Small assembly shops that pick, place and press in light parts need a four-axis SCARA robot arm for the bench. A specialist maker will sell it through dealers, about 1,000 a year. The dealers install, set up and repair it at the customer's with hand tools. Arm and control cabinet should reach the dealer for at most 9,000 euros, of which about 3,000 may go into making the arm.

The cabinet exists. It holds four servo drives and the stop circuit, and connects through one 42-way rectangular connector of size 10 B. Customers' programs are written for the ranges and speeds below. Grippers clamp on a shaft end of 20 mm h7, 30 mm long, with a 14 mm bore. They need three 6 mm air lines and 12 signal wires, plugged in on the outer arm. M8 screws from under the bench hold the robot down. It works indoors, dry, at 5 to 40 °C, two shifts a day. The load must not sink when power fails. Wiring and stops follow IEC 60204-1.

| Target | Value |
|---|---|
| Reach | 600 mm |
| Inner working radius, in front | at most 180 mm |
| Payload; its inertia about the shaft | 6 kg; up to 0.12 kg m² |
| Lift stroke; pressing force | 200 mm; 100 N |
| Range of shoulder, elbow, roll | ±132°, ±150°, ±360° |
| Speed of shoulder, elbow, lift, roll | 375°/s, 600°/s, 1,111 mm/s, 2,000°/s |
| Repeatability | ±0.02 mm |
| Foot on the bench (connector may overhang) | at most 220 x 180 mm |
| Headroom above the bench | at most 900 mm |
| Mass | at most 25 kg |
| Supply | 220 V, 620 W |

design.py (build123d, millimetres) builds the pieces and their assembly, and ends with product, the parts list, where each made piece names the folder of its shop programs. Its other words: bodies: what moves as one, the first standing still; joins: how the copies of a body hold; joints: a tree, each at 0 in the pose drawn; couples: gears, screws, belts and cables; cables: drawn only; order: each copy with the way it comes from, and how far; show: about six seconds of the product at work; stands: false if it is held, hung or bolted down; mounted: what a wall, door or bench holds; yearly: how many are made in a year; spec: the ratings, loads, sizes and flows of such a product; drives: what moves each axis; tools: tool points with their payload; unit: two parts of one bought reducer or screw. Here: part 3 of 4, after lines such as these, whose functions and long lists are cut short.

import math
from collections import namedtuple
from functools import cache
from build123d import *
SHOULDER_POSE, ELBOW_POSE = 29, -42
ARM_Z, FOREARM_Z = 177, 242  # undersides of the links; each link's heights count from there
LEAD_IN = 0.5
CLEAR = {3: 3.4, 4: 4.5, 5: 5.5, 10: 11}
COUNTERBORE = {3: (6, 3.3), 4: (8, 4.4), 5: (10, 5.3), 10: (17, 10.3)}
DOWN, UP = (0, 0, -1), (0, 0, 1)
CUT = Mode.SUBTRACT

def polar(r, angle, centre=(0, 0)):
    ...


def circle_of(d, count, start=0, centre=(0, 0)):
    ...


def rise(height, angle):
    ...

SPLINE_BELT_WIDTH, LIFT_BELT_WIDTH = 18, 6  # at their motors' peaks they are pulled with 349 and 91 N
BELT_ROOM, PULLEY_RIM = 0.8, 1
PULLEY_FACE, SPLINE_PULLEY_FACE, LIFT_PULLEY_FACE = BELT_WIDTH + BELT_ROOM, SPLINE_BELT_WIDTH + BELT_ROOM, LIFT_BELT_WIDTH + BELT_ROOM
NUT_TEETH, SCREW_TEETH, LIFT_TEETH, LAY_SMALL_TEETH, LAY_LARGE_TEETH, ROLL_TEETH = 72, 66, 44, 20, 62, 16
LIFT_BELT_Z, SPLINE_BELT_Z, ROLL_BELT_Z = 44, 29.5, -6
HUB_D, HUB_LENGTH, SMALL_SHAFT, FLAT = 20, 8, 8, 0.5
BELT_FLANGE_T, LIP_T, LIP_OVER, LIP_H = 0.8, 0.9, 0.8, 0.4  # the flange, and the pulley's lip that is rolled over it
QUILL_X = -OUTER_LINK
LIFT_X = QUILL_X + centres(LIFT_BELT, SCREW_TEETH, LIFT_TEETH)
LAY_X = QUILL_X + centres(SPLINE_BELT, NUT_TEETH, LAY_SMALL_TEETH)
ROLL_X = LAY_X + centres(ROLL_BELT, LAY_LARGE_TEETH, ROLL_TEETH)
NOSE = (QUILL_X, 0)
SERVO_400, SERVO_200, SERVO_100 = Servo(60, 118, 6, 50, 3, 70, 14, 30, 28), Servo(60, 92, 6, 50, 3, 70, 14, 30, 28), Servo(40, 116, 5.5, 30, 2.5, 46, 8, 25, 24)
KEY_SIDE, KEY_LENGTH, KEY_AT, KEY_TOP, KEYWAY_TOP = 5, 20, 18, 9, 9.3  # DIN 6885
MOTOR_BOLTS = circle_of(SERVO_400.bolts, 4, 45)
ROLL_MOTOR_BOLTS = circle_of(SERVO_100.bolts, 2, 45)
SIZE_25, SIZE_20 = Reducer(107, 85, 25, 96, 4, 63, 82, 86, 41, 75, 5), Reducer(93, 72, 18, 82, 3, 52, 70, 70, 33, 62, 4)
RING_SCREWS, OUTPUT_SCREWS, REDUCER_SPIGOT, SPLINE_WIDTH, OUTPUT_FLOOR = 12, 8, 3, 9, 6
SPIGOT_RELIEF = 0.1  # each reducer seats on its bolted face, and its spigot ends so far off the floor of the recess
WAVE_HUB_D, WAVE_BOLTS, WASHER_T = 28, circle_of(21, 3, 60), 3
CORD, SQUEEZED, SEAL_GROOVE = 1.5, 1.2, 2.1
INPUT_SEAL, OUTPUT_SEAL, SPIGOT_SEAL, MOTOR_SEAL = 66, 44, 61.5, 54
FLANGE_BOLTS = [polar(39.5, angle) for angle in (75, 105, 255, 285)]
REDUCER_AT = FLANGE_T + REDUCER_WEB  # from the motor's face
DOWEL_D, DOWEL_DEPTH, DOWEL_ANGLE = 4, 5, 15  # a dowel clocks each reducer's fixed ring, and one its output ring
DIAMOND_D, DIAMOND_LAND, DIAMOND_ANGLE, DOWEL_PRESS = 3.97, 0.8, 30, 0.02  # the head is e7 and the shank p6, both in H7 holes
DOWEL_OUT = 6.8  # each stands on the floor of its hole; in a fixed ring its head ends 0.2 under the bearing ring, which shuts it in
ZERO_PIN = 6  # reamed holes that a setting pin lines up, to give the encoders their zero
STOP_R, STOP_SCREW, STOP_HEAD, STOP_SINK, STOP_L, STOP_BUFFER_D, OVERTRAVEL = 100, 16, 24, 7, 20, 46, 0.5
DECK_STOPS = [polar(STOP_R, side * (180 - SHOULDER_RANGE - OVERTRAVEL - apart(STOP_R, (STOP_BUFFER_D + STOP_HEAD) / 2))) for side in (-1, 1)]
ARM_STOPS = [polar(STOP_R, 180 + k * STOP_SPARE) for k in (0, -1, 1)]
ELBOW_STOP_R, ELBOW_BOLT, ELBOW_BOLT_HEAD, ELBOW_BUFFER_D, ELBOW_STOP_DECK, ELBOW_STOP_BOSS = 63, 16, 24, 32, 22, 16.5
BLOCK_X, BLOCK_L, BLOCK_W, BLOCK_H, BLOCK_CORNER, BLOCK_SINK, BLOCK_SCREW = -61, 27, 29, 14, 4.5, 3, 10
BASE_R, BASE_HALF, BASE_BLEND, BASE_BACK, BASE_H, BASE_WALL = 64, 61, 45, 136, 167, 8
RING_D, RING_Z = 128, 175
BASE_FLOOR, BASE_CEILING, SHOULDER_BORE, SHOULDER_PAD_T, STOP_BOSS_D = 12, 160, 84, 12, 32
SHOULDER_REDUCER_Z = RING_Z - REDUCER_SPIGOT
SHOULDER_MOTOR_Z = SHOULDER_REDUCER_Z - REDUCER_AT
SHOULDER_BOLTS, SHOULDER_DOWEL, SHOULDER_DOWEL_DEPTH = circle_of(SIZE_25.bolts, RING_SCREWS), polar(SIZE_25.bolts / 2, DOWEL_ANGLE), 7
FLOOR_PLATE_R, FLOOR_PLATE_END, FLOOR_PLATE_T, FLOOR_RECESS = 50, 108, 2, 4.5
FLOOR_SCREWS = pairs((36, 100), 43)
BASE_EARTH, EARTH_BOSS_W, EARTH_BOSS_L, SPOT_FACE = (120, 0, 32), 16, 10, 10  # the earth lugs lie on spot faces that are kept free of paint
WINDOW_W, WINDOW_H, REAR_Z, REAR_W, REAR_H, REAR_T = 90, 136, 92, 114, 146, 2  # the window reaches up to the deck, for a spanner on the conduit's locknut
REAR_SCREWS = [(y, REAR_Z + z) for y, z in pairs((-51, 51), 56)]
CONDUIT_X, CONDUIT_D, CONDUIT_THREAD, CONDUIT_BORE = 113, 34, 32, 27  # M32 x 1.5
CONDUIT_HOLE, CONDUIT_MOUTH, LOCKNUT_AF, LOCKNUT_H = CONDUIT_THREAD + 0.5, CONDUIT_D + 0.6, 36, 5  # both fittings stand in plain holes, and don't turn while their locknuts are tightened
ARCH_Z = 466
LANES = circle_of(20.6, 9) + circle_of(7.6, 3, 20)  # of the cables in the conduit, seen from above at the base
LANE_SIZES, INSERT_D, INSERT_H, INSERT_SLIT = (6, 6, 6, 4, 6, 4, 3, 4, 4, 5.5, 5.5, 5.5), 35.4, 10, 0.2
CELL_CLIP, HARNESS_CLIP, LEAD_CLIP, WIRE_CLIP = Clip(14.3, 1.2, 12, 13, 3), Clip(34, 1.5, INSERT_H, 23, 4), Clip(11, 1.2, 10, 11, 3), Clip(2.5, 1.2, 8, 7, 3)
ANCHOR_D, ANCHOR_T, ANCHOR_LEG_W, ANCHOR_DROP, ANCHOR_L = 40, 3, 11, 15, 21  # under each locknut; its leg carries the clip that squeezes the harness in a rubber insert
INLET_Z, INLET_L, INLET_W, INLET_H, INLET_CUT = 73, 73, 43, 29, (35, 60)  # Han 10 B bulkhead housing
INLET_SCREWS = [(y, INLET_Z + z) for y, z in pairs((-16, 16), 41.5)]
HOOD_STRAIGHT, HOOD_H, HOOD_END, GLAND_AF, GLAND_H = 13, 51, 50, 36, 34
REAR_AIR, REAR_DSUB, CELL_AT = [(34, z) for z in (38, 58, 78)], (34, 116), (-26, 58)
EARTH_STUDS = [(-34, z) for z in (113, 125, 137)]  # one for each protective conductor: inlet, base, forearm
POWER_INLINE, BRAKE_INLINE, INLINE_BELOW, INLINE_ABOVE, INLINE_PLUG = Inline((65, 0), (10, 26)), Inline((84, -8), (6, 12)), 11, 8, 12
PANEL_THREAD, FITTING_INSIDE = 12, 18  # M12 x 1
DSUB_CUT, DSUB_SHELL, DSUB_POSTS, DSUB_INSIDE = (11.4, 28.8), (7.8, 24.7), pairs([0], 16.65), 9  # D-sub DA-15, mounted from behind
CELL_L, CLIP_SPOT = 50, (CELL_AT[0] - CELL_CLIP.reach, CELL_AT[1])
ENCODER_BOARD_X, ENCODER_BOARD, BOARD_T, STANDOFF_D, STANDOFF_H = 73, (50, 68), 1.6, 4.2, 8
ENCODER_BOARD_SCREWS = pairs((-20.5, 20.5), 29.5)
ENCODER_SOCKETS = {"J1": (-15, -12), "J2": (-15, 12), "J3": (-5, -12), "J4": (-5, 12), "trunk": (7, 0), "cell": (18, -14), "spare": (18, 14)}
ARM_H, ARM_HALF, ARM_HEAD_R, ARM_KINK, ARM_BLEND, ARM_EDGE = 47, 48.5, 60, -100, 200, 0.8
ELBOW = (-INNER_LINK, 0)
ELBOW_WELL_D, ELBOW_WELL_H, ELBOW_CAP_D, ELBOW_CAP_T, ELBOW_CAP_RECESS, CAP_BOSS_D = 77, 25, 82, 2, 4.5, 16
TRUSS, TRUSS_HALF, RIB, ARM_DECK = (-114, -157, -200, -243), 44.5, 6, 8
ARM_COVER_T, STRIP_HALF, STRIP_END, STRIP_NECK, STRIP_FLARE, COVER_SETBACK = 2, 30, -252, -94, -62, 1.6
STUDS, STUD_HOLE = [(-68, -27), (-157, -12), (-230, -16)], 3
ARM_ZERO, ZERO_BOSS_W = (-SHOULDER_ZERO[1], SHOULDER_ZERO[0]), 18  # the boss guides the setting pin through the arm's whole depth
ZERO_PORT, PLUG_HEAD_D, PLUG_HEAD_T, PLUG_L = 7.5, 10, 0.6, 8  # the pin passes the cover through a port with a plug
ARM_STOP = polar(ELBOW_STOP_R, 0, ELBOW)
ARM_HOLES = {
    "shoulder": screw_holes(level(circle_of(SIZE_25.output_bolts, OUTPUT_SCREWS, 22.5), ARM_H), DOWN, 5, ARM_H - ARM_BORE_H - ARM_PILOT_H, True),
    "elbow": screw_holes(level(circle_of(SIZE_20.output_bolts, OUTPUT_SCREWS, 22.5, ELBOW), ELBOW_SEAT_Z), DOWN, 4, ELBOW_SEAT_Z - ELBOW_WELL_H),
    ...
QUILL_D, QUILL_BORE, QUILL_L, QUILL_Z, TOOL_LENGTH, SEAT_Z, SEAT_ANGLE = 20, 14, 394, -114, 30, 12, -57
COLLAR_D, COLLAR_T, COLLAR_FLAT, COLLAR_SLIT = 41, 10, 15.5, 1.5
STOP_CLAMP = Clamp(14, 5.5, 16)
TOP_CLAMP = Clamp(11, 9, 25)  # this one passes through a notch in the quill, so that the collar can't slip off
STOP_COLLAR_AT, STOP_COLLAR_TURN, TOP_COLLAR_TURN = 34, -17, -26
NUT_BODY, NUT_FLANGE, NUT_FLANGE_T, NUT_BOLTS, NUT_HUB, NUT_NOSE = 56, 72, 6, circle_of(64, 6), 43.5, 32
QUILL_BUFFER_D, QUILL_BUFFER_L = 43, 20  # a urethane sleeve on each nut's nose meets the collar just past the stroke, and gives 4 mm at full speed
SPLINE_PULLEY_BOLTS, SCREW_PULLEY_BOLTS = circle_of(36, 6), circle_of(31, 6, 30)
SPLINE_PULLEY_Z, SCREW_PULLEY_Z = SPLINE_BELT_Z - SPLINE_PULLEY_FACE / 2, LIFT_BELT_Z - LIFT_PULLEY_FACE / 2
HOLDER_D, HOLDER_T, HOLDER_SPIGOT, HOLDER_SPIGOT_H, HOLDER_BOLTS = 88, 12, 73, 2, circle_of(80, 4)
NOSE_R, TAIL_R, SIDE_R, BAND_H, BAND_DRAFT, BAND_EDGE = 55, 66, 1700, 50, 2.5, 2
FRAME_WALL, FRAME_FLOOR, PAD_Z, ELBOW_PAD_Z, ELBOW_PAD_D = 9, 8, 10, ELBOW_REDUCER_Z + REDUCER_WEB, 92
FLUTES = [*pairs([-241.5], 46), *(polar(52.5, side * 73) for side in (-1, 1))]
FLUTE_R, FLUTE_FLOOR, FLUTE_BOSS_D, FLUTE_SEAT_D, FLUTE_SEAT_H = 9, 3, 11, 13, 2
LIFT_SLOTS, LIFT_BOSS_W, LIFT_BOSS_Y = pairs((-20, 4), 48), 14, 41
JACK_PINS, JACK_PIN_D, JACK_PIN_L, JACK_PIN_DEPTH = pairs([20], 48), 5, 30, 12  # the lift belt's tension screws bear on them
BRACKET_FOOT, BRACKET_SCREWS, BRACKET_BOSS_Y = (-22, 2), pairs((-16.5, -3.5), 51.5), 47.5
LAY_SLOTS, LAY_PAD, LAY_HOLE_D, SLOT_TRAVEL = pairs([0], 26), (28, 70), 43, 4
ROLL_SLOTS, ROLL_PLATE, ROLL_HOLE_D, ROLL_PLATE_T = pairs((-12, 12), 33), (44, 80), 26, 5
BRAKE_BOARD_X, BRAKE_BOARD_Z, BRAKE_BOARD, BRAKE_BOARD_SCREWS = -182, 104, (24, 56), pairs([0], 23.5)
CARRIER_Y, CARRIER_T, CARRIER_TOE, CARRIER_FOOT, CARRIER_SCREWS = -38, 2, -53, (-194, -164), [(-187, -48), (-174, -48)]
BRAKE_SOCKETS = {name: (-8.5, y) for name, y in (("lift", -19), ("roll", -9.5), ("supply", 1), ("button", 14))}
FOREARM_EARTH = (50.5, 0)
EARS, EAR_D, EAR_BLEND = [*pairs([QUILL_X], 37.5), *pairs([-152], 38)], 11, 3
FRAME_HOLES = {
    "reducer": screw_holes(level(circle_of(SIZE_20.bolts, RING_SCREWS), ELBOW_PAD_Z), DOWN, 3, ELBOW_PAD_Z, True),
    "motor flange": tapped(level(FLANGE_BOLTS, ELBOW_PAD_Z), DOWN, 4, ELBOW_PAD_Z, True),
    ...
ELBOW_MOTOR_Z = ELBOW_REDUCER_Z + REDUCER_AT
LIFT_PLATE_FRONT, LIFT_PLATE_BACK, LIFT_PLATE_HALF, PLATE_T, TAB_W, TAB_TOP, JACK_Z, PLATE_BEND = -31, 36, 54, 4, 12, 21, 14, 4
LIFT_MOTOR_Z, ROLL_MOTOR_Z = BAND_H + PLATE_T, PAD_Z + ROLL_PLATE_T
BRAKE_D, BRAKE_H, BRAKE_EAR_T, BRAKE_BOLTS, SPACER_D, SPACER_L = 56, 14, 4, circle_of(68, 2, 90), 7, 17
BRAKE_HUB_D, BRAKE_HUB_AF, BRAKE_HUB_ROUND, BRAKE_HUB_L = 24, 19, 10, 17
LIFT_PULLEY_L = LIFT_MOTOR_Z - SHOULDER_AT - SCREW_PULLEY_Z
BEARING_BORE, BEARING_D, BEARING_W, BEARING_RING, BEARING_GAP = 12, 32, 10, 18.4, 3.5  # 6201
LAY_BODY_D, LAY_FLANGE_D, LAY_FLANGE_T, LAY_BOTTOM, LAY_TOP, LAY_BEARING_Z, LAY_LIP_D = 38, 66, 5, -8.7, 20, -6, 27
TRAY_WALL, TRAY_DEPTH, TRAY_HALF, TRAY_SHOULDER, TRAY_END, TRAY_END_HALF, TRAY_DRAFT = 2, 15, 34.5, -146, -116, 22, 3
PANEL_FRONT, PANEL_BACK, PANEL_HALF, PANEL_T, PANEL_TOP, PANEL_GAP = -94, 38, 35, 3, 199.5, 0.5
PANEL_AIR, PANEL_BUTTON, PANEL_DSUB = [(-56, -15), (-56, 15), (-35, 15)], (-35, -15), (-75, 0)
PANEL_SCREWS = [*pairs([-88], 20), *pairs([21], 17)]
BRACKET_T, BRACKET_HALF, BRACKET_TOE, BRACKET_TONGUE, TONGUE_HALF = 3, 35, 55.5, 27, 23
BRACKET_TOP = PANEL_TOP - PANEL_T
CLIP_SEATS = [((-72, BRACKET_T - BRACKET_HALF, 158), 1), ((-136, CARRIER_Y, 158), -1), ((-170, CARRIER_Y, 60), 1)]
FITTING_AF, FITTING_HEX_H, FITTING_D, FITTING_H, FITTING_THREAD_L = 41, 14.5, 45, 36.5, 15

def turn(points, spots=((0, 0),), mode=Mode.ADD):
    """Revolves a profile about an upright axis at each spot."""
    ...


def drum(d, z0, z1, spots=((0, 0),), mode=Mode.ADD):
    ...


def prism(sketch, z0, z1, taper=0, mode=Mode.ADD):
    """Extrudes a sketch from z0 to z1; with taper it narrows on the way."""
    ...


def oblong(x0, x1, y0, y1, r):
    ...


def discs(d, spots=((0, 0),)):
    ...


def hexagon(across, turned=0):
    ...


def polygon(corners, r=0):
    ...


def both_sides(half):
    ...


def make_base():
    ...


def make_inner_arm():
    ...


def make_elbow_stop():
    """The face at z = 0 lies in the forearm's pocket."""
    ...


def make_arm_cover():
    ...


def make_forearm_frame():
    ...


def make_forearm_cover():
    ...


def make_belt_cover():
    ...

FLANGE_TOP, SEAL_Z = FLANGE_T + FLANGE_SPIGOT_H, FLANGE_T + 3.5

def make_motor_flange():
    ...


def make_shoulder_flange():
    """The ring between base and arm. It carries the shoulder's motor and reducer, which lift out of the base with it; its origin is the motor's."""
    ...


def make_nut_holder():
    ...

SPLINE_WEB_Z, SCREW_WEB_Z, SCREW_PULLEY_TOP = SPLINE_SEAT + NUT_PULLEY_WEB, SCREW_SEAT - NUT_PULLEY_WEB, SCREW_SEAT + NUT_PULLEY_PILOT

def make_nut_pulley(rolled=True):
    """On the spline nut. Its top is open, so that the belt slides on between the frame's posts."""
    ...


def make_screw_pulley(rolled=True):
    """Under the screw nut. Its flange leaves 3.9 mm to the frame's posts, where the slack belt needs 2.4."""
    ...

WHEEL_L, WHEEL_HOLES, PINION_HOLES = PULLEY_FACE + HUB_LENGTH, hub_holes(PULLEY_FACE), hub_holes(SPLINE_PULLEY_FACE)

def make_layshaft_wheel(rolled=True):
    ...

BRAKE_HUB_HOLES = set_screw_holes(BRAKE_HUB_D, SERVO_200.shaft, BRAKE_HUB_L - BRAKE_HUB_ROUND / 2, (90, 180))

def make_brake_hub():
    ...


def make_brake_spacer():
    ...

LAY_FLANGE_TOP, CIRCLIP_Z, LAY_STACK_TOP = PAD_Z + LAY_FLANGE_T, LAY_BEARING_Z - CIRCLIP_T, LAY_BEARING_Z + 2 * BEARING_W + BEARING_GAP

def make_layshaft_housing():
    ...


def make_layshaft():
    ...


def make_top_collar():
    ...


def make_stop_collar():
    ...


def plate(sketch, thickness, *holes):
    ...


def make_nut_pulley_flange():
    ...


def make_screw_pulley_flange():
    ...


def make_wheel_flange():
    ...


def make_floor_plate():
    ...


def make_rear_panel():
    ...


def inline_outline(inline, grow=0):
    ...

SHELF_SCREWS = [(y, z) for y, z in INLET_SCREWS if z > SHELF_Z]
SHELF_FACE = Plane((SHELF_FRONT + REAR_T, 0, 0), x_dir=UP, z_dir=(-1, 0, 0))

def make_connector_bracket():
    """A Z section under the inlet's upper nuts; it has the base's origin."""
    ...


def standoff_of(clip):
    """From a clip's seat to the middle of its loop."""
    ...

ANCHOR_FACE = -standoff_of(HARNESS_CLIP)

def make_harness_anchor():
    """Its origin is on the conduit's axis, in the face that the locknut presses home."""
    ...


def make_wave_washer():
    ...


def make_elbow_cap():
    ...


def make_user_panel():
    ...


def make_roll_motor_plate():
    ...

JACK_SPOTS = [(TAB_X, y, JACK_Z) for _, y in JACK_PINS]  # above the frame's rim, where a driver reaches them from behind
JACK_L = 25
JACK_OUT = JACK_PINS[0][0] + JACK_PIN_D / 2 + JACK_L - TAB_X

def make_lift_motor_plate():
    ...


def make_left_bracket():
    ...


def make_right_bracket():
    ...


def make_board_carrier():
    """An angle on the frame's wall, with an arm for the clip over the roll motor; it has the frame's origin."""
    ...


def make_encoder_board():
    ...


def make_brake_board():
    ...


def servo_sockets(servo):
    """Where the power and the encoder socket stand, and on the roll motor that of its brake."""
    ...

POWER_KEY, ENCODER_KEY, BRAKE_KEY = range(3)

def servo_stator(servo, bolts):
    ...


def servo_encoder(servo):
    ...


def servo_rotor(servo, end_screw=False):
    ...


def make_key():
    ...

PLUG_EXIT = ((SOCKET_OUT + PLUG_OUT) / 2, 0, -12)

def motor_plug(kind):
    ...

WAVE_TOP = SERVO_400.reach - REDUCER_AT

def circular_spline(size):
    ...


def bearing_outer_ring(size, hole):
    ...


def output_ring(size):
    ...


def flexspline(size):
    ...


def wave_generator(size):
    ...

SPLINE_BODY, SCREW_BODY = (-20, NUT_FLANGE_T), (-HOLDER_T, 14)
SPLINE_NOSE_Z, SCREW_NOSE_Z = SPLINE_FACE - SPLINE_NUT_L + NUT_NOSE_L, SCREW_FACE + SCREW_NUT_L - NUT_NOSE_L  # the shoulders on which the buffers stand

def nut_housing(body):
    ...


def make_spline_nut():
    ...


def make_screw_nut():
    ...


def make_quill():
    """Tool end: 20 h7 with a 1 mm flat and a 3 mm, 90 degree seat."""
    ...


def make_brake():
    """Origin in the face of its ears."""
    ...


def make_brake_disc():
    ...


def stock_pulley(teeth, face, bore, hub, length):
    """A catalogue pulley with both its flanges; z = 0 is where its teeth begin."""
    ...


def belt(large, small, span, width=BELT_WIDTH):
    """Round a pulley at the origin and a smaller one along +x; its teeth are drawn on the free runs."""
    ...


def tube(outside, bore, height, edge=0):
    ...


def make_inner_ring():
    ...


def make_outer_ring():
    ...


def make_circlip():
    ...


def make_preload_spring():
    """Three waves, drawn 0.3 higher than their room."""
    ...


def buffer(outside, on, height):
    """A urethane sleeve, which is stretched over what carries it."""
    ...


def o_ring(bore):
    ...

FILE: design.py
# ---- Bought: conduit fittings, connectors, cell. Origin in the face of the panel, outside toward +z ----
def conduit_socket(end):
    """The bore of a fitting. The sealing insert lies on its shoulder, shut in by the conduit, which ends at that height."""
    drum(CONDUIT_BORE, -FITTING_H, end, mode=CUT)
    drum(CONDUIT_MOUTH, end - INSERT_H, 2 * FITTING_H, mode=CUT)


def make_conduit_fitting():
    with BuildPart() as fitting:
        prism(hexagon(FITTING_AF, 30) & discs(FITTING_D), 0, FITTING_HEX_H)
        drum(FITTING_D, FITTING_HEX_H, FITTING_H)
        drum(CONDUIT_THREAD, -FITTING_THREAD_L, 0)
        conduit_socket(FITTING_HEX_H)
    return fitting.part


def make_cable_insert():
    """Slit to every hole, and laid round the finished harness. One seals each fitting; one more, squeezed by 0.7 mm all round in each harness clip, takes push, pull and twist off the plugs."""
    with BuildPart() as insert:
        drum(INSERT_D, 0, INSERT_H)
        for d, lane in zip(LANE_SIZES, LANES):
            drum(d + 0.1, 0, INSERT_H, [lane], CUT)
            slit = oblong(math.hypot(*lane), CONDUIT_BORE, -INSERT_SLIT / 2, INSERT_SLIT / 2, 0)
            prism(Rot(0, 0, math.degrees(math.atan2(lane[1], lane[0]))) * slit, 0, INSERT_H, mode=CUT)
    return insert.part


def inline_nose(inline):
    """The plug's nose; its corner is off, so that it goes in one way round."""
    with BuildSketch() as nose:
        with Locations(inline.spot):
            Rectangle(*(side - 2 for side in inline.size))
        chamfer(nose.vertices().sort_by_distance((0, BASE_R))[0], 1.5)
    return nose.sketch


def inline_socket(inline):
    """It snaps into the connector bracket from behind; z = 0 is the bracket's back."""
    (x, y), (w, h) = inline
    with BuildPart() as socket:
        prism(inline_outline(inline), -INLINE_BELOW, INLINE_ABOVE)
        prism(inline_outline(inline, 1), -1.5, 0)
        with BuildSketch(Plane.XZ.offset(-y)):
            Polygon((x - w / 2 - 0.5, REAR_T), (x + w / 2 + 0.5, REAR_T), (x + w / 2, REAR_T + 3), (x - w / 2, REAR_T + 3), align=None)
        extrude(amount=h / 4, both=True)
        prism(inline_nose(inline), -3, INLINE_ABOVE, mode=CUT)
    return socket.part


def inline_plug(inline):
    with BuildPart() as plug:
        prism(inline_nose(inline), -2, INLINE_ABOVE)
        prism(inline_outline(inline), INLINE_ABOVE, INLINE_ABOVE + INLINE_PLUG)
    return plug.part


def make_air_fitting():
    r = PANEL_THREAD / 2
    with BuildPart() as fitting:
        prism(hexagon(13.5), 0, 3.5)
        turn([(3.05, -FITTING_INSIDE), (5.2, -FITTING_INSIDE), (5.2, -14), (r, -14), (r, 5.5), (4, 7.5), (4, 9), (5.3, 9), (5.3, 10.5), (3.05, 10.5)])
        drum(6.1, 0, 3.5, mode=CUT)
    return fitting.part


def make_release_button():
    r = PANEL_THREAD / 2
    with BuildPart() as button:
        turn([(0, -FITTING_INSIDE), (4.5, -FITTING_INSIDE), (4.5, -12), (r, -12), (r, 0), (8.5, 0), (8.5, 4.5), (7.8, 4.5), (7.8, 8, LEAD_IN), (0, 8)])
    return button.part


def make_user_socket():
    """Its flange lies behind the panel, at z = 0."""
    w, h = DSUB_SHELL
    with BuildPart() as socket:
        prism(oblong(-6.25, 6.25, -19.6, 19.6, 1), -1, 0)
        prism(oblong(-5, 5, -h / 2 - 1, h / 2 + 1, 1), -DSUB_INSIDE, -1)
        prism(polygon(both_sides([(-w / 2, -h / 2), (w / 2, 1.3 - h / 2)]), 2), 0, 6)
        drum(1.1, 2, 6, [(side * 1.42, 2.74 * (k - (count - 1) / 2)) for side, count in ((-1, 8), (1, 7)) for k in range(count)], CUT)
        drum(5, -5, -1, DSUB_POSTS)
        drum(3, -5, 0, DSUB_POSTS, CUT)
    return socket.part


def make_jack_post():
    with BuildPart() as post:
        prism(hexagon(4.8), 0, 3)
        drum(3, -6.5, 0)
        drum(2.4, 0.5, 3, mode=CUT)
    return post.part


def inlet_section(inset=0):
    return oblong(inset - INLET_W / 2, INLET_W / 2 - inset, inset - INLET_L / 2, INLET_L / 2 - inset, 5 - inset / 2)


def make_inlet():
    """Bulkhead housing with its insert and the two locking levers."""
    with BuildPart() as inlet:
        prism(oblong(-INLET_W / 2, INLET_W / 2, -46.5, 46.5, 5), 0, 4)
        prism(inlet_section(), 4, INLET_H)
        prism(inlet_section(3.05), INLET_H, INLET_H + 10)
        for side in (-1, 1):
            prism(oblong(-11, 11, side * INLET_L / 2, side * (INLET_L / 2 + 3), 0), 12, INLET_H - 6)
        drum(CLEAR[4], 0, 4, [(y, z - INLET_Z) for y, z in INLET_SCREWS], CUT)
    return inlet.part


def make_hood():
    with BuildPart() as shell:
        with BuildSketch(Plane.YZ):
            Polygon(*[(y, z) for z, y in both_sides([(0, INLET_L / 2), (HOOD_STRAIGHT, INLET_L / 2), (HOOD_H, HOOD_END / 2)])], align=None)
        extrude(amount=INLET_W / 2, both=True)
        fillet([edge for edge in shell.edges() if edge.center().Z > 0 and not edge.tangent_at().X], 1.5)
        prism(inlet_section(3), 0, HOOD_STRAIGHT, mode=CUT)
        drum(CONDUIT_THREAD, HOOD_STRAIGHT, HOOD_H, mode=CUT)
    return shell.part


def make_gland():
    with BuildPart() as gland:
        drum(CONDUIT_THREAD, -8, 0)
        prism(hexagon(GLAND_AF, 30), 0, 8)
        drum(CONDUIT_THREAD, 8, 14)
        prism(hexagon(GLAND_AF - 3, 30) & discs(GLAND_AF), 14, GLAND_H - 9)
        drum(GLAND_AF - 6, GLAND_H - 9, GLAND_H)
        fillet(gland.edges().sort_by(Axis.Z)[-1], 4)
        drum(18, -8, GLAND_H, mode=CUT)
    return gland.part


def p_clip(clip):
    """Its seat is z = 0; the loop lies under it, along y, and the screw toward -x."""
    with BuildPart() as band:
        with BuildSketch(Plane.XZ):
            with Locations((0, -standoff_of(clip))):
                Circle(standoff_of(clip))
            Rectangle(clip.reach + clip.screw + 2, 2 * clip.wall, align=Align.MAX)
            with Locations((0, -standoff_of(clip))):
                Circle(clip.d / 2, mode=CUT)
        extrude(amount=clip.width / 2, both=True)
        drum(CLEAR[clip.screw], -2 * clip.wall, 0, [(-clip.reach, 0)], CUT)
    return band.part


def make_zero_plug():
    r = ZERO_PIN / 2 + 0.02
    with BuildPart() as plug:
        turn([(0, PLUG_HEAD_T), (PLUG_HEAD_D / 2, PLUG_HEAD_T, PLUG_HEAD_T / 2), (PLUG_HEAD_D / 2, 0), (r, 0), (r, -PLUG_L, LEAD_IN), (0, -PLUG_L)])
    return plug.part


def rod(d, length, edge):
    with BuildPart() as bar:
        turn([(0, 0), (d / 2, 0, edge), (d / 2, length, edge), (0, length)])
    return bar.part


def diamond_pin(shank_l, head_l):
    """The round shank is pressed in; the head is relieved toward +x and -x."""
    tight, r, land = (DOWEL_D + DOWEL_PRESS) / 2, DIAMOND_D / 2, DIAMOND_LAND / 2
    waist = land + rise(math.sqrt(r**2 - land**2), DIAMOND_ANGLE)
    tip = rise(waist, 90 - DIAMOND_ANGLE)
    with BuildPart() as pin:
        turn([(0, 0), (tight, 0, 0.3), (tight, shank_l), (r, shank_l), (r, shank_l + head_l, LEAD_IN), (0, shank_l + head_l)])
        with BuildSketch(Plane.XY.offset(shank_l)):
            Circle(DOWEL_D)
            Polygon((waist, 0), (0, tip), (-waist, 0), (0, -tip), align=None, mode=CUT)
        extrude(amount=head_l, mode=CUT)
    return pin.part


# ---- Bought: fasteners. A screw's origin is under its head, the shank toward -z ----
def shank(d, length):
    return [(d / 2, 0), (d / 2, -length, 0.12 * d), (0, -length)]


def hex_socket(across, top, depth):
    prism(hexagon(across), top - depth, top, mode=CUT)


@cache
def cap_screw(d, length):
    head, key = {3: (5.5, 2.5), 4: (7, 3), 5: (8.5, 4), 10: (16, 8), 12: (18, 10), 16: (24, 14)}[d]
    with BuildPart() as screw:
        turn([(0, d), (head / 2, d, 0.1 * d), (head / 2, 0), *shank(d, length)])
        hex_socket(key, d, 0.55 * d)
    return screw.part


@cache
def button_screw(d, length):
    head, key = 1.9 * d, {3: 2, 4: 2.5}[d]
    with BuildPart() as screw:
        turn([(0, 0.55 * d), (0.4 * d, 0.55 * d), (0.45 * head, 0.22 * d), (head / 2, 0.08 * d), (head / 2, 0), *shank(d, length)])
        hex_socket(key, 0.55 * d, 0.33 * d)
    return screw.part


def sunk_screw(d, length):
    with BuildPart() as screw:
        turn([(0, 0), (1.12 * d, 0), (d / 2, -0.62 * d), *shank(d, length)[1:]])
        hex_socket(2, 0, 0.4 * d)
    return screw.part


@cache
def set_screw(d, length):
    with BuildPart() as screw:
        turn([(0, 0), *shank(d, length)])
        hex_socket(d / 2, 0, 0.4 * length)
    return screw.part


@cache
def nut(d, across, height):
    return plate(hexagon(across) - discs(d), height)


# ---- Places ----
FLIP, OVER = Rot(180, 0, 0), Rot(0, 180, 0)  # upside down, about x and about y
BASE = Pos()
ARM = Pos(0, 0, ARM_Z) * Rot(0, 0, SHOULDER_POSE)
FOREARM = ARM * Pos(*ELBOW, FOREARM_Z - ARM_Z) * Rot(0, 0, ELBOW_POSE)
QUILL = FOREARM * Pos(*NOSE, QUILL_Z)
REAR = Plane.YZ.offset(BASE_BACK).location  # x, y of the rear panel are y, z of the base
SHOULDER_MOTOR, ELBOW_MOTOR = Pos(0, 0, SHOULDER_MOTOR_Z), FOREARM * Pos(0, 0, ELBOW_MOTOR_Z) * FLIP
SHOULDER_GEAR, ELBOW_GEAR = SHOULDER_MOTOR * Pos(0, 0, REDUCER_AT), ELBOW_MOTOR * Pos(0, 0, REDUCER_AT)
SHOULDER_OUTPUT, ELBOW_OUTPUT = SHOULDER_GEAR * Rot(0, 0, SHOULDER_POSE), ELBOW_GEAR * Rot(0, 0, ELBOW_POSE)
LIFT_PLATE, LIFT_MOTOR = FOREARM * Pos(LIFT_X, 0, BAND_H), FOREARM * Pos(LIFT_X, 0, LIFT_MOTOR_Z) * OVER
ROLL_MOTOR, LAY = FOREARM * Pos(ROLL_X, 0, ROLL_MOTOR_Z) * OVER, FOREARM * Pos(LAY_X, 0)
LIFT_STATOR, FORWARD = LIFT_MOTOR * Rot(0, 0, 90), Rot(0, 0, 180)  # the lift motor's sockets face the side
LIFT_PULLEY = FOREARM * Pos(LIFT_X, 0, SCREW_PULLEY_Z) * FORWARD
BRAKE, BRAKE_HUB = LIFT_PLATE * Pos(0, 0, -SPACER_L), LIFT_PULLEY * Pos(0, 0, -PULLEY_RIM - BRAKE_HUB_L)
ROLL_PULLEY = FOREARM * Pos(ROLL_X, 0, ROLL_BELT_Z - PULLEY_FACE / 2) * FORWARD
LAY_WHEEL, LAY_PINION = LAY * Pos(0, 0, ROLL_BELT_Z + PULLEY_FACE / 2) * FLIP, LAY * Pos(0, 0, SPLINE_PULLEY_Z)
SPLINE_NUT, HOLDER = FOREARM * Pos(*NOSE, PAD_Z), FOREARM * Pos(*NOSE, BAND_H)
SCREW_NUT = HOLDER * Pos(0, 0, HOLDER_T)
SPLINE_PULLEY, SCREW_PULLEY = FOREARM * Pos(*NOSE, SPLINE_PULLEY_Z), FOREARM * Pos(*NOSE, SCREW_PULLEY_Z)
STOP_COLLAR, TOP_COLLAR = QUILL * Pos(0, 0, STOP_COLLAR_AT) * Rot(0, 0, STOP_COLLAR_TURN), QUILL * Pos(0, 0, QUILL_L - COLLAR_T) * Rot(0, 0, TOP_COLLAR_TURN)
INLET = REAR * Pos(0, INLET_Z, REAR_T)
EARTHS = [Plane(BASE_EARTH, z_dir=(1, 0, 0)).location, FOREARM * Pos(*FOREARM_EARTH, ELBOW_PAD_Z)]
PANEL_EARTHS = [REAR * Pos(spot) * FLIP for spot in EARTH_STUDS]
ELBOW_STOP, SHELF = FOREARM * Pos(BLOCK_X, 0, BLOCK_SINK) * FLIP, SHELF_FACE.location
FLOOR_PLATE_Z = FLOOR_RECESS - FLOOR_PLATE_T
ENCODER_BOARD_Z = FLOOR_PLATE_Z + STANDOFF_H
SHOULDER_RING_TOP = SHOULDER_REDUCER_Z + SIZE_25.ring
MOTORS = [(SHOULDER_MOTOR, SERVO_400), (ELBOW_MOTOR, SERVO_400), (LIFT_STATOR, SERVO_200), (ROLL_MOTOR, SERVO_100)]
PLUGS = [[place * Pos(spot) for spot in servo_sockets(servo)] for place, servo in MOTORS]
WASHER_H, NUT_H, LOCK_H, LUG_T = 0.8, 3.2, 1, 0.8  # M4: ISO 7089, ISO 4032, DIN 6798 as tightened, ring terminal
ARCH_START, ARCH_END = Vector(CONDUIT_X, 0, ARCH_Z), (FOREARM * Pos(0, 0, ARCH_Z - FOREARM_Z)).position
ARCH_R, ARCH_WAY = (ARCH_END - ARCH_START).length / 2, (ARCH_END - ARCH_START).normalized()
ARCH_BEARING = math.degrees(math.atan2(ARCH_WAY.Y, ARCH_WAY.X))
ARCH_TURN = Rot(0, 0, ARCH_BEARING) * OVER * Rot(0, 0, -ARCH_BEARING)  # of the harness, from one end of the arch to the other
ANCHORS = [Pos(CONDUIT_X, 0, BASE_CEILING), FOREARM * Pos(0, 0, BRACKET_TOP - BRACKET_T) * FORWARD]
BASE_GRIP_Z, FOREARM_GRIP_Z = (z - ANCHOR_DROP - INSERT_H / 2 for z in (BASE_CEILING, BRACKET_TOP - BRACKET_T))  # where the lines leave the harness clips
INSERTS = [
    place for low, high in ((BASE_H + FITTING_HEX_H - INSERT_H, PANEL_TOP + FITTING_HEX_H), (BASE_GRIP_Z, FOREARM_GRIP_Z + INSERT_H))
    for place in (Pos(CONDUIT_X, 0, low), Pos(ARCH_END.X, ARCH_END.Y, FOREARM_Z + high) * ARCH_TURN)
]
HARNESS_CLIPS = [place * Plane((ANCHOR_FACE, 0, -ANCHOR_DROP), x_dir=(0, 1, 0), z_dir=(-1, 0, 0)).location for place in ANCHORS]
*LEAD_CLIPS, WIRE_CLIP_PLACE = (FOREARM * Plane(seat_at, x_dir=(0, 0, -tab), z_dir=(0, -1, 0)).location for seat_at, tab in CLIP_SEATS)
BOARD_SEAT = FOREARM * Plane((BRAKE_BOARD_X, CARRIER_Y - CARRIER_T, BRAKE_BOARD_Z), x_dir=(-1, 0, 0), z_dir=(0, 1, 0)).location


def over(place, spots, z, facing=Pos()):
    return [place * Pos(x, y, z) * facing for x, y in spots]


def point(place, *spot):
    return [round(v, 2) for v in (place * Pos(*spot)).position]


def toward(place, *way):
    return [round(v, 4) for v in ((place * Pos(*way)).position - place.position).normalized()]


def clip_screw(place, clip):
    return place * Pos(-clip.reach, 0, -2 * clip.wall) * FLIP


def set_screws(place, holes, tip, length, flat=0):
    """Each in its hole, its tip on the shaft; the first bears on the flat."""
    out = [-Vector(hole.way) for hole in holes]
    return [place * Plane(way * (tip + length - flat * (k == 0)) + (0, 0, hole.spots[0][2]), z_dir=way).location for k, (hole, way) in enumerate(zip(holes, out))]


if __name__ == "__main__":
    stator_400, encoder_60, rotor_400 = servo_stator(SERVO_400, MOTOR_BOLTS), servo_encoder(SERVO_400), servo_rotor(SERVO_400, True)
    wave_washer, key, power_plug, encoder_plug = make_wave_washer(), make_key(), motor_plug(POWER_KEY), motor_plug(ENCODER_KEY)
    input_seal, output_seal, motor_seal = o_ring(INPUT_SEAL), o_ring(OUTPUT_SEAL), o_ring(MOTOR_SEAL)
    washer, lock_washer, lug, spacer = tube(9, 4.3, WASHER_H), tube(8, 4.3, LOCK_H), tube(8, 4.3, LUG_T), make_brake_spacer()
    inner_ring, outer_ring = make_inner_ring(), make_outer_ring()
    quill_buffer, anchor, harness_clip, lead_clip = buffer(QUILL_BUFFER_D, NUT_NOSE, QUILL_BUFFER_L), make_harness_anchor(), p_clip(HARNESS_CLIP), p_clip(LEAD_CLIP)
    air_fitting, user_socket, jack_post, cable_insert, conduit_fitting = make_air_fitting(), make_user_socket(), make_jack_post(), make_cable_insert(), make_conduit_fitting()
    stud, earth_stud, standoff, panel_screw = rod(3, 15, 0.1), rod(4, 10, 0.1), tube(STANDOFF_D, 3, STANDOFF_H), sunk_screw(3, 8)
    dowel, tension_pin = diamond_pin(DOWEL_DEPTH, DOWEL_OUT), rod(JACK_PIN_D, JACK_PIN_L, 0.5)
    dowels = [place * Pos(size.output_bolts / 2, 0, size.length - DOWEL_DEPTH) for place, size in ((SHOULDER_OUTPUT, SIZE_25), (ELBOW_OUTPUT, SIZE_20))]
    dowels.append(ELBOW_GEAR * Rot(0, 0, DOWEL_ANGLE) * Pos(SIZE_20.bolts / 2, 0, REDUCER_SPIGOT - DOWEL_DEPTH))
    motors, gears, bearings = (SHOULDER_MOTOR, ELBOW_MOTOR), (SHOULDER_GEAR, ELBOW_GEAR), [LAY * Pos(0, 0, LAY_BEARING_Z + k * (BEARING_W + BEARING_GAP)) for k in (0, 1)]
    jacks = [LIFT_PLATE * Pos(spot) * Rot(0, 90, 0) for spot in JACK_SPOTS]
    hubs, panel_under = ((ROLL_PULLEY, WHEEL_HOLES), (LAY_WHEEL, WHEEL_HOLES), (LAY_PINION, PINION_HOLES)), PANEL_TOP - PANEL_T
    assembly = Compound(children=[
        BASE * make_base(),  # Base-1
        Pos(0, 0, FLOOR_PLATE_Z) * make_floor_plate(),  # Floor plate-1
        *[p * button_screw(4, 8) for p in over(BASE, FLOOR_SCREWS, FLOOR_PLATE_Z, FLIP)],  # Floor screw
        *[p * standoff for p in over(Pos(ENCODER_BOARD_X, 0), ENCODER_BOARD_SCREWS, FLOOR_PLATE_Z) + over(BOARD_SEAT, BRAKE_BOARD_SCREWS, 0)],  # Standoff
        Pos(ENCODER_BOARD_X, 0, ENCODER_BOARD_Z) * make_encoder_board(),  # Encoder board-1
        *[p * cap_screw(3, 6) for p in over(Pos(ENCODER_BOARD_X, 0), ENCODER_BOARD_SCREWS, ENCODER_BOARD_Z + BOARD_T)],  # Encoder board screw
        REAR * make_rear_panel(),  # Rear panel-1
        *[p * button_screw(4, 10) for p in over(REAR, REAR_SCREWS, REAR_T)],  # Rear screw
        INLET * make_inlet(),  # Inlet-1
        *[p * cap_screw(4, 12) for p in over(REAR, INLET_SCREWS, REAR_T + 4)],  # Inlet screw
        *[REAR * Pos(*spot, -REAR_T * (spot in SHELF_SCREWS)) * FLIP * nut(4, 7, NUT_H) for spot in INLET_SCREWS],  # Inlet nut
        BASE * make_connector_bracket(),  # Connector bracket-1
        SHELF * inline_socket(POWER_INLINE),  # Power socket-1
        SHELF * inline_plug(POWER_INLINE),  # Power plug-1
        SHELF * inline_socket(BRAKE_INLINE),  # Brake supply socket-1
        SHELF * inline_plug(BRAKE_INLINE),  # Brake supply plug-1
        INLET * Pos(0, 0, INLET_H) * make_hood(),  # Hood-1
        INLET * Pos(0, 0, INLET_H + HOOD_H) * make_gland(),  # Gland-1
        *[p * Pos(0, 0, -REAR_T) * earth_stud for p in PANEL_EARTHS],  # Earth stud
        *[p * Pos(0, 0, LUG_T + LOCK_H) * nut(4, 7, NUT_H) for p in PANEL_EARTHS],  # Earth nut
        *[p * lug for p in PANEL_EARTHS + EARTHS],  # Earth lug
        *[p * Pos(0, 0, LUG_T) * lock_washer for p in PANEL_EARTHS + EARTHS],  # Earth washer
        *[p * Pos(0, 0, LUG_T + LOCK_H) * cap_screw(4, 10) for p in EARTHS],  # Earth screw
        REAR * Pos(CELL_AT) * p_clip(CELL_CLIP),  # Cell clip-1
        REAR * Pos(*CLIP_SPOT, REAR_T) * button_screw(3, 8),  # Clip screw-1
        REAR * Pos(*CLIP_SPOT, -2 * CELL_CLIP.wall) * FLIP * nut(3, 5.5, 2.4),  # Clip nut-1
        REAR * Pos(CELL_AT[0], CELL_AT[1] + CELL_L / 2, -standoff_of(CELL_CLIP)) * Rot(90, 0, 0) * rod(CELL_CLIP.d, CELL_L, LEAD_IN),  # Encoder cell-1
        *[p * air_fitting for p in over(REAR, REAR_AIR, REAR_T) + over(FOREARM, PANEL_AIR, PANEL_TOP)],  # Air fitting
        *[p * nut(PANEL_THREAD, 15, 3.5) for p in over(REAR, REAR_AIR, 0, FLIP) + over(FOREARM, [*PANEL_AIR, PANEL_BUTTON], panel_under, FLIP)],  # Panel nut
        *[p * user_socket for p in (REAR * Pos(REAR_DSUB), FOREARM * Pos(*PANEL_DSUB, panel_under))],  # User socket
        *[p * jack_post for p in over(REAR * Pos(REAR_DSUB), DSUB_POSTS, REAR_T) + over(FOREARM * Pos(PANEL_DSUB), DSUB_POSTS, PANEL_TOP)],  # Jack post
        *[p * stator_400 for p in motors],  # Arm motor stator
        *[p * encoder_60 for p in motors],  # Arm motor encoder
        *[p * rotor_400 for p in motors],  # Arm motor rotor
        SHOULDER_MOTOR * make_shoulder_flange(),  # Shoulder flange-1
        ELBOW_MOTOR * make_motor_flange(),  # Motor flange-1
        *[p * cap_screw(4, 12) for motor in motors for p in over(motor, MOTOR_BOLTS, -SERVO_400.flange, FLIP)],  # Arm motor screw
        *[p * cap_screw(4, 16) for p in over(ELBOW_MOTOR, FLANGE_BOLTS, 0, FLIP)],  # Flange screw
        ELBOW_MOTOR * Pos(0, 0, SEAL_Z + SEAL_GROOVE / 2) * o_ring(SPIGOT_SEAL),  # Flange seal-1
        *[p * Pos(0, 0, SQUEEZED / 2) * motor_seal for p in motors],  # Motor seal
        *[p * Pos(0, 0, KEY_AT) * key for p in (*motors, LIFT_MOTOR)],  # Key
        *[p * Pos(0, 0, WAVE_TOP) * wave_washer for p in gears],  # Wave washer
        *[p * Pos(0, 0, WAVE_TOP + WASHER_T) * cap_screw(4, 12) for p in gears],  # Shaft screw
        *[p * cap_screw(3, 10) for gear in gears for p in over(gear, WAVE_BOLTS, WAVE_TOP + WASHER_T)],  # Wave screw
        *[p * Pos(0, 0, SQUEEZED / 2 - SPIGOT_RELIEF) * input_seal for p in gears],  # Input seal
        *[p * Pos(0, 0, size.length - SQUEEZED / 2) * output_seal for p, size in zip(gears, (SIZE_25, SIZE_20))],  # Output seal
        *[places[POWER_KEY] * power_plug for places in PLUGS],  # Motor plug
        *[places[ENCODER_KEY] * encoder_plug for places in PLUGS],  # Encoder plug
        PLUGS[-1][BRAKE_KEY] * motor_plug(BRAKE_KEY),  # Brake plug-1
        Pos(*SHOULDER_DOWEL, BASE_H - SHOULDER_DOWEL_DEPTH) * Rot(0, 0, DOWEL_ANGLE) * diamond_pin(SHOULDER_DOWEL_DEPTH, RING_Z - BASE_H + DOWEL_OUT),  # Shoulder dowel-1
        *[p * dowel for p in dowels],  # Dowel
        SHOULDER_GEAR * circular_spline(SIZE_25),  # Shoulder circular spline-1
        SHOULDER_GEAR * bearing_outer_ring(SIZE_25, CLEAR[4]),  # Shoulder bearing ring-1
        SHOULDER_OUTPUT * output_ring(SIZE_25),  # Shoulder output ring-1
        SHOULDER_OUTPUT * flexspline(SIZE_25),  # Shoulder flexspline-1
        SHOULDER_GEAR * wave_generator(SIZE_25),  # Shoulder wave generator-1
        *[p * cap_screw(4, 40) for p in over(BASE, SHOULDER_BOLTS, SHOULDER_RING_TOP)],  # Shoulder ring screw
        *[p * cap_screw(STOP_SCREW, STOP_L) for p in over(BASE, DECK_STOPS, BASE_H - STOP_SINK) + over(ARM, ARM_STOPS[:1], STOP_SINK, FLIP)],  # Shoulder stop screw
        ARM * Pos(ARM_STOPS[0]) * FLIP * buffer(STOP_BUFFER_D, STOP_HEAD, STOP_SCREW - STOP_SINK),  # Shoulder buffer-1
        ARM * make_inner_arm(),  # Inner arm-1
        *[ARM * Pos(x, y, z - COUNTERBORE[5][1]) * cap_screw(5, 16) for x, y, z in ARM_HOLES["shoulder"].spots],  # Shoulder output screw
        ARM * Pos(0, 0, ARM_H) * make_arm_cover(),  # Arm cover-1
        ARM * Pos(*ARM_ZERO, ARM_H + ARM_COVER_T) * make_zero_plug(),  # Zero plug-1
        *[p * stud for p in over(ARM, STUDS, ARM_H + ARM_COVER_T, FLIP)],  # Cover stud
        *[p * nut(3, 5.5, 2.4) for p in over(ARM, STUDS, ARM_H - ARM_DECK, FLIP)],  # Cover nut
        *[ARM * Pos(x, y, ELBOW_WELL_H) * FLIP * cap_screw(4, 20) for x, y, _ in ARM_HOLES["elbow"].spots],  # Elbow output screw
        ARM * Pos(*ELBOW, ELBOW_CAP_RECESS - ELBOW_CAP_T) * make_elbow_cap(),  # Elbow cap-1
        ARM * Pos(*ELBOW, ELBOW_CAP_RECESS - ELBOW_CAP_T) * FLIP * button_screw(4, 10),  # Cap screw-1
        ELBOW_GEAR * circular_spline(SIZE_20),  # Elbow circular spline-1
        ELBOW_GEAR * bearing_outer_ring(SIZE_20, SIZE_20.screw),  # Elbow bearing ring-1
        ELBOW_OUTPUT * output_ring(SIZE_20),  # Elbow output ring-1
        ELBOW_OUTPUT * flexspline(SIZE_20),  # Elbow flexspline-1
        ELBOW_GEAR * wave_generator(SIZE_20),  # Elbow wave generator-1
        FOREARM * make_forearm_frame(),  # Forearm frame-1
        *[FOREARM * Pos(x, y, z - COUNTERBORE[3][1]) * cap_screw(3, 25) for x, y, z in FRAME_HOLES["reducer"].spots],  # Elbow ring screw

        ELBOW_STOP * make_elbow_stop(),  # Elbow stop-1
        ELBOW_STOP * Pos(0, 0, BLOCK_H - COUNTERBORE[BLOCK_SCREW][1]) * cap_screw(BLOCK_SCREW, 16),  # Elbow stop screw-1
        ARM * Pos(*ARM_STOP, ARM_H) * cap_screw(ELBOW_BOLT, 20),  # Elbow stop bolt-1
        ARM * Pos(*ARM_STOP, ARM_H) * buffer(ELBOW_BUFFER_D, ELBOW_BOLT_HEAD, ELBOW_BOLT),  # Elbow buffer-1
        SPLINE_NUT * nut_housing(SPLINE_BODY),  # Spline nut bearing-1
        SPLINE_NUT * make_spline_nut(),  # Spline nut-1
        HOLDER * make_nut_holder(),  # Nut holder-1
        SCREW_NUT * nut_housing(SCREW_BODY),  # Screw nut bearing-1
        SCREW_NUT * make_screw_nut(),  # Screw nut-1
        *[p * button_screw(4, 14) for p in over(SPLINE_NUT, NUT_BOLTS, NUT_FLANGE_T)],  # Spline flange screw
        *[p * cap_screw(4, 14) for p in over(SCREW_NUT, NUT_BOLTS, NUT_FLANGE_T)],  # Nut flange screw
        *[p * cap_screw(4, 20) for p in over(HOLDER, HOLDER_BOLTS, HOLDER_T)],  # Holder screw
        SPLINE_PULLEY * make_nut_pulley(),  # Nut pulley-1
        SPLINE_PULLEY * Pos(0, 0, -BELT_FLANGE_T) * make_nut_pulley_flange(),  # Nut pulley flange-1
        SCREW_PULLEY * make_screw_pulley(),  # Screw pulley-1
        SCREW_PULLEY * Pos(0, 0, -BELT_FLANGE_T) * make_screw_pulley_flange(),  # Screw pulley flange-1
        *[p * quill_buffer for p in (SPLINE_NUT * Pos(0, 0, SPLINE_NOSE_Z) * FLIP, SCREW_NUT * Pos(0, 0, SCREW_NOSE_Z))],  # Quill buffer
        *[p * cap_screw(5, 12) for p in over(SPLINE_PULLEY, SPLINE_PULLEY_BOLTS, SPLINE_WEB_Z) + over(SCREW_PULLEY, SCREW_PULLEY_BOLTS, SCREW_WEB_Z, FLIP)],  # Pulley screw
        QUILL * make_quill(),  # Quill-1
        STOP_COLLAR * make_stop_collar(),  # Stop collar-1
        TOP_COLLAR * make_top_collar(),  # Top collar-1
        STOP_COLLAR * Pos(STOP_CLAMP.x, STOP_CLAMP.seat, COLLAR_T / 2) * Rot(-90, 0, 0) * cap_screw(4, STOP_CLAMP.length),  # Collar screw-1
        TOP_COLLAR * Pos(TOP_CLAMP.x, TOP_CLAMP.seat, COLLAR_T / 2) * Rot(-90, 0, 0) * cap_screw(4, TOP_CLAMP.length),  # Top collar screw-1
        LIFT_PLATE * make_lift_motor_plate(),  # Lift motor plate-1
        LIFT_STATOR * servo_stator(SERVO_200, MOTOR_BOLTS),  # Lift motor stator-1
        LIFT_STATOR * servo_encoder(SERVO_200),  # Lift motor encoder-1
        LIFT_MOTOR * servo_rotor(SERVO_200),  # Lift motor rotor-1
        *[p * cap_screw(4, 10) for p in over(LIFT_MOTOR, MOTOR_BOLTS, -SERVO_200.flange, FLIP)],  # Lift motor screw
        LIFT_PULLEY * stock_pulley(LIFT_TEETH, LIFT_PULLEY_FACE, SERVO_200.shaft, BRAKE_HUB_D, LIFT_PULLEY_L),  # Lift pulley-1
        BRAKE_HUB * make_brake_hub(),  # Brake hub-1
        *[p * set_screw(4, 5) for p in set_screws(BRAKE_HUB, BRAKE_HUB_HOLES, SERVO_200.shaft / 2, 5)],  # Hub set screw
        *[p * spacer for p in over(BRAKE, BRAKE_BOLTS, 0)],  # Brake spacer
        BRAKE * make_brake(),  # Brake-1
        BRAKE * make_brake_disc(),  # Brake disc-1
        *[p * cap_screw(4, 25) for p in over(BRAKE, BRAKE_BOLTS, -BRAKE_EAR_T, FLIP)],  # Brake screw
        *[p * Pos(0, 0, JACK_OUT) * cap_screw(4, JACK_L) for p in jacks],  # Tension screw
        *[p * tension_pin for p in over(LIFT_PLATE, JACK_PINS, -JACK_PIN_DEPTH)],  # Tension pin
        ROLL_MOTOR * Pos(0, 0, ROLL_PLATE_T) * OVER * make_roll_motor_plate(),  # Roll motor plate-1
        ROLL_MOTOR * servo_stator(SERVO_100, circle_of(SERVO_100.bolts, 2, 135)),  # Roll motor stator-1
        ROLL_MOTOR * servo_encoder(SERVO_100),  # Roll motor encoder-1
        ROLL_MOTOR * servo_rotor(SERVO_100),  # Roll motor rotor-1
        *[p * cap_screw(4, 10) for p in over(FOREARM * Pos(ROLL_X, 0), ROLL_MOTOR_BOLTS, ROLL_MOTOR_Z + SERVO_100.flange)],  # Roll motor screw
        ROLL_PULLEY * stock_pulley(ROLL_TEETH, PULLEY_FACE, SMALL_SHAFT, HUB_D, PULLEY_FACE + HUB_LENGTH),  # Roll pulley-1
        LAY * make_layshaft_housing(),  # Layshaft housing-1
        LAY * make_layshaft(),  # Layshaft-1
        *[p * inner_ring for p in bearings],  # Bearing inner ring
        *[p * outer_ring for p in bearings],  # Bearing outer ring
        LAY * Pos(0, 0, CIRCLIP_Z) * make_circlip(),  # Circlip-1
        LAY * Pos(0, 0, LAY_STACK_TOP) * make_preload_spring(),  # Preload spring-1
        LAY_WHEEL * make_layshaft_wheel(),  # Layshaft wheel-1
        LAY_PINION * stock_pulley(LAY_SMALL_TEETH, SPLINE_PULLEY_FACE, SMALL_SHAFT, HUB_D, SPLINE_PULLEY_FACE + HUB_LENGTH),  # Layshaft pinion-1
        LAY_WHEEL * Pos(0, 0, PULLEY_FACE) * make_wheel_flange(),  # Wheel flange-1
        *[p * set_screw(4, 6) for place, holes in hubs for p in set_screws(place, holes, SMALL_SHAFT / 2, 6, FLAT)],  # Pulley set screw
        *[p * washer for p in over(LIFT_PLATE, LIFT_SLOTS, PLATE_T) + over(FOREARM * Pos(ROLL_X, 0), ROLL_SLOTS, ROLL_MOTOR_Z) + over(LAY, LAY_SLOTS, LAY_FLANGE_TOP)],  # Slot washer
        *[p * cap_screw(4, 12) for p in over(LIFT_PLATE, LIFT_SLOTS, PLATE_T + WASHER_H) + over(FOREARM * Pos(ROLL_X, 0), ROLL_SLOTS, ROLL_MOTOR_Z + WASHER_H)],  # Plate screw
        *[p * cap_screw(4, 14) for p in over(LAY, LAY_SLOTS, LAY_FLANGE_TOP + WASHER_H)],  # Housing screw
        FOREARM * Pos(*NOSE, LIFT_BELT_Z) * belt(SCREW_TEETH, LIFT_TEETH, LIFT_X - QUILL_X, LIFT_BELT_WIDTH),  # Lift belt-1
        FOREARM * Pos(*NOSE, SPLINE_BELT_Z) * belt(NUT_TEETH, LAY_SMALL_TEETH, LAY_X - QUILL_X, SPLINE_BELT_WIDTH),  # Spline belt-1
        LAY * Pos(0, 0, ROLL_BELT_Z) * belt(LAY_LARGE_TEETH, ROLL_TEETH, ROLL_X - LAY_X),  # Roll belt-1
        FOREARM * make_board_carrier(),  # Board carrier-1
        *[p * cap_screw(4, 10) for p in over(FOREARM, CARRIER_SCREWS, BAND_H + CARRIER_T)],  # Carrier screw
        BOARD_SEAT * Pos(0, 0, STANDOFF_H) * make_brake_board(),  # Brake board-1
        *[p * cap_screw(3, 6) for p in over(BOARD_SEAT, BRAKE_BOARD_SCREWS, STANDOFF_H + BOARD_T)],  # Brake board screw
        FOREARM * make_left_bracket(),  # Left bracket-1
        FOREARM * make_right_bracket(),  # Right bracket-1
        *[p * cap_screw(4, 10) for p in over(FOREARM, BRACKET_SCREWS, BAND_H + BRACKET_T)],  # Bracket screw
        FOREARM * Pos(0, 0, panel_under) * make_user_panel(),  # User panel-1
        *[p * panel_screw for p in over(FOREARM, PANEL_SCREWS, PANEL_TOP)],  # Panel screw
        FOREARM * Pos(*PANEL_BUTTON, PANEL_TOP) * make_release_button(),  # Release button-1
        *[p * conduit_fitting for p in (FOREARM * Pos(0, 0, PANEL_TOP), Pos(CONDUIT_X, 0, BASE_H))],  # Conduit fitting
        *[p * anchor for p in ANCHORS],  # Harness anchor
        *[p * Pos(0, 0, -ANCHOR_T) * FLIP * nut(CONDUIT_THREAD, LOCKNUT_AF, LOCKNUT_H) for p in ANCHORS],  # Conduit nut
        *[p * harness_clip for p in HARNESS_CLIPS],  # Harness clip
        *[clip_screw(p, HARNESS_CLIP) * cap_screw(4, 8) for p in HARNESS_CLIPS],  # Harness clip screw
        *[p * lead_clip for p in LEAD_CLIPS],  # Lead clip
        WIRE_CLIP_PLACE * p_clip(WIRE_CLIP),  # Wire clip-1
        *[p * cap_screw(3, 6) for p in (*(clip_screw(place, LEAD_CLIP) for place in LEAD_CLIPS), clip_screw(WIRE_CLIP_PLACE, WIRE_CLIP))],  # Lead clip screw
        *[p * cable_insert for p in INSERTS],  # Cable insert
        FOREARM * make_forearm_cover(),  # Forearm cover-1
        *[p * button_screw(4, 10) for p in over(FOREARM, FLUTES, BAND_H + FLUTE_FLOOR - 2.3)],  # Cover screw
        FOREARM * make_belt_cover(),  # Belt cover-1
        *[p * cap_screw(3, 8) for p in over(FOREARM, EARS, -TRAY_WALL, FLIP)],  # Belt cover screw
    ])


# ---- Cables ----
def run(body, place, corners, d):
    """Points and directions along straight runs, each corner rounded to just over three diameters."""
    corners = [Vector(corner) for corner in corners]
    ways = [(b - a).normalized() for a, b in zip(corners, corners[1:])]
    points = [(corners[0], ways[0])]
    for corner, before, after in zip(corners[1:], ways, ways[1:]):
        reach = rise(3.1 * d, before.get_angle(after) / 2)
        if reach > 0.5:
            points += [(corner - before * reach, before), (corner + after * reach, after)]
    return [[body, point(place, *spot), toward(place, *way)] for spot, way in [*points, (corners[-1], ways[-1])]]


def arch(lane=(0, 0)):
    """Over the conduit's half circle from the base to the elbow."""
    outside, up = -Vector(lane).dot(ARCH_WAY), Vector(UP)
    aside, points = Vector(lane) + ARCH_WAY * outside, []
    for angle, body in ((0, "base"), (45, "base"), (90, "inner arm"), (135, "inner arm"), (180, "inner arm")):
        c, s = polar(1, angle)
        spot = ARCH_START + ARCH_WAY * ARCH_R + (up * s - ARCH_WAY * c) * (ARCH_R + outside) + aside
        points.append([body, point(BASE, *spot), toward(BASE, *(ARCH_WAY * s + up * c))])
    return points


def cable(d, finish, *through):
    return {"d": d, "finish": finish, "through": list(through)}


def lead(d, finish, body, corners):
    return cable(d, finish, *run(body, BASE if body == "base" else FOREARM, corners, d))


def harness(d, finish, lane, in_base, turns, in_forearm):
    """From a place in the base, through the conduit, to a place in the forearm. turns: the heights at which it leaves its lane, under each harness clip."""
    crown = arch(LANES[lane])
    start, end = crown[0][1][:2], point(FOREARM.inverse(), *crown[-1][1])[:2]
    rising = run("base", BASE, [*in_base, (*start, turns[0]), (*start, BASE_H + FITTING_H)], d)
    return cable(d, finish, *rising, *crown, *run("forearm", FOREARM, [(*end, PANEL_TOP), (*end, turns[1]), *in_forearm], d))


def service_loop(terminal, front, *corners):
    """From the rear panel straight forward, and round by the corners."""
    return [terminal, (front, *terminal[1:]), *corners]


def onto(terminal, z):
    """Upright from a height."""
    return [(*terminal[:2], z), terminal]


def plug_exit(place, motor, which):
    return point(place.inverse() * PLUGS[motor][which], *PLUG_EXIT)


def to_motor(motor, which, z):
    return onto(plug_exit(FOREARM, motor, which), z)


def inline_end(inline, aside=0, reach=INLINE_ABOVE + INLINE_PLUG):
    z, y = inline.spot
    return point(SHELF, z, y + aside, reach)


def pigtail(d, finish, inline, aside=0):
    """From the inlet to a socket on the connector bracket."""
    end = inline_end(inline, aside, -INLINE_BELOW)
    return lead(d, finish, "base", [(INLET_BACK, *end[1:]), end])


def encoder_socket(name):
    x, y = ENCODER_SOCKETS[name]
    return ENCODER_BOARD_X + x, y, ENCODER_BOARD_Z + BOARD_T


def riser(name, y, low, high):
    """From the encoder board up behind the shoulder's motor, ahead of the service loops."""
    return [*onto(encoder_socket(name), low)[::-1], (46, y, high), (46, y, 131)]


def through_clips(aside, above, enter, leave):
    """Forward through both lead clips, at a place in their bore."""
    (x0, y0, z), (x1, y1, _) = ((x, y + standoff_of(LEAD_CLIP) + aside, z + above) for (x, y, z), _ in CLIP_SEATS[:2])
    return [(enter, y0, z), (x0 - 18, y0, z), (x1 + 18, y1, z), (leave, y1, z)]


def to_brake_board(name, y):
    socket = point(FOREARM.inverse() * BOARD_SEAT, *BRAKE_SOCKETS[name], STANDOFF_H + BOARD_T)
    return [(socket[0], y, socket[2]), socket]


POWER, SIGNAL, SUPPLY, AIR, EARTH = (5.5, "orange plastic"), (4, "green plastic"), (4, "grey plastic"), (6, "blue plastic"), (3, "yellow plastic")
COIL, INLET_BACK, INSIDE_PANEL, TUBE_IN = (2.5, "red plastic"), BASE_BACK + REAR_T, PANEL_TOP - FITTING_INSIDE, 6
rear_air, panel_air = [(INLET_BACK - FITTING_INSIDE + TUBE_IN, *spot) for spot in REAR_AIR], [(*spot, INSIDE_PANEL + TUBE_IN) for spot in PANEL_AIR]
rear_dsub, panel_dsub = (BASE_BACK - DSUB_INSIDE, *REAR_DSUB), (*PANEL_DSUB, PANEL_TOP - PANEL_T - DSUB_INSIDE)
cell_end = (BASE_BACK - standoff_of(CELL_CLIP), CELL_AT[0], CELL_AT[1] + CELL_L / 2)
inlet_earth, base_earth, forearm_earth = (point(place, 0, 0, LUG_T + LOCK_H + NUT_H) for place in PANEL_EARTHS)
frame_earth, brake_end = (*FOREARM_EARTH, ELBOW_PAD_Z + LUG_T + LOCK_H + 4), (*polar(BRAKE_D / 2, 210, (LIFT_X, 0)), 25)
in_wire_clip = [(CLIP_SEATS[2][0][0] + along, CARRIER_Y + standoff_of(WIRE_CLIP), CLIP_SEATS[2][0][2]) for along in (12, -13)]
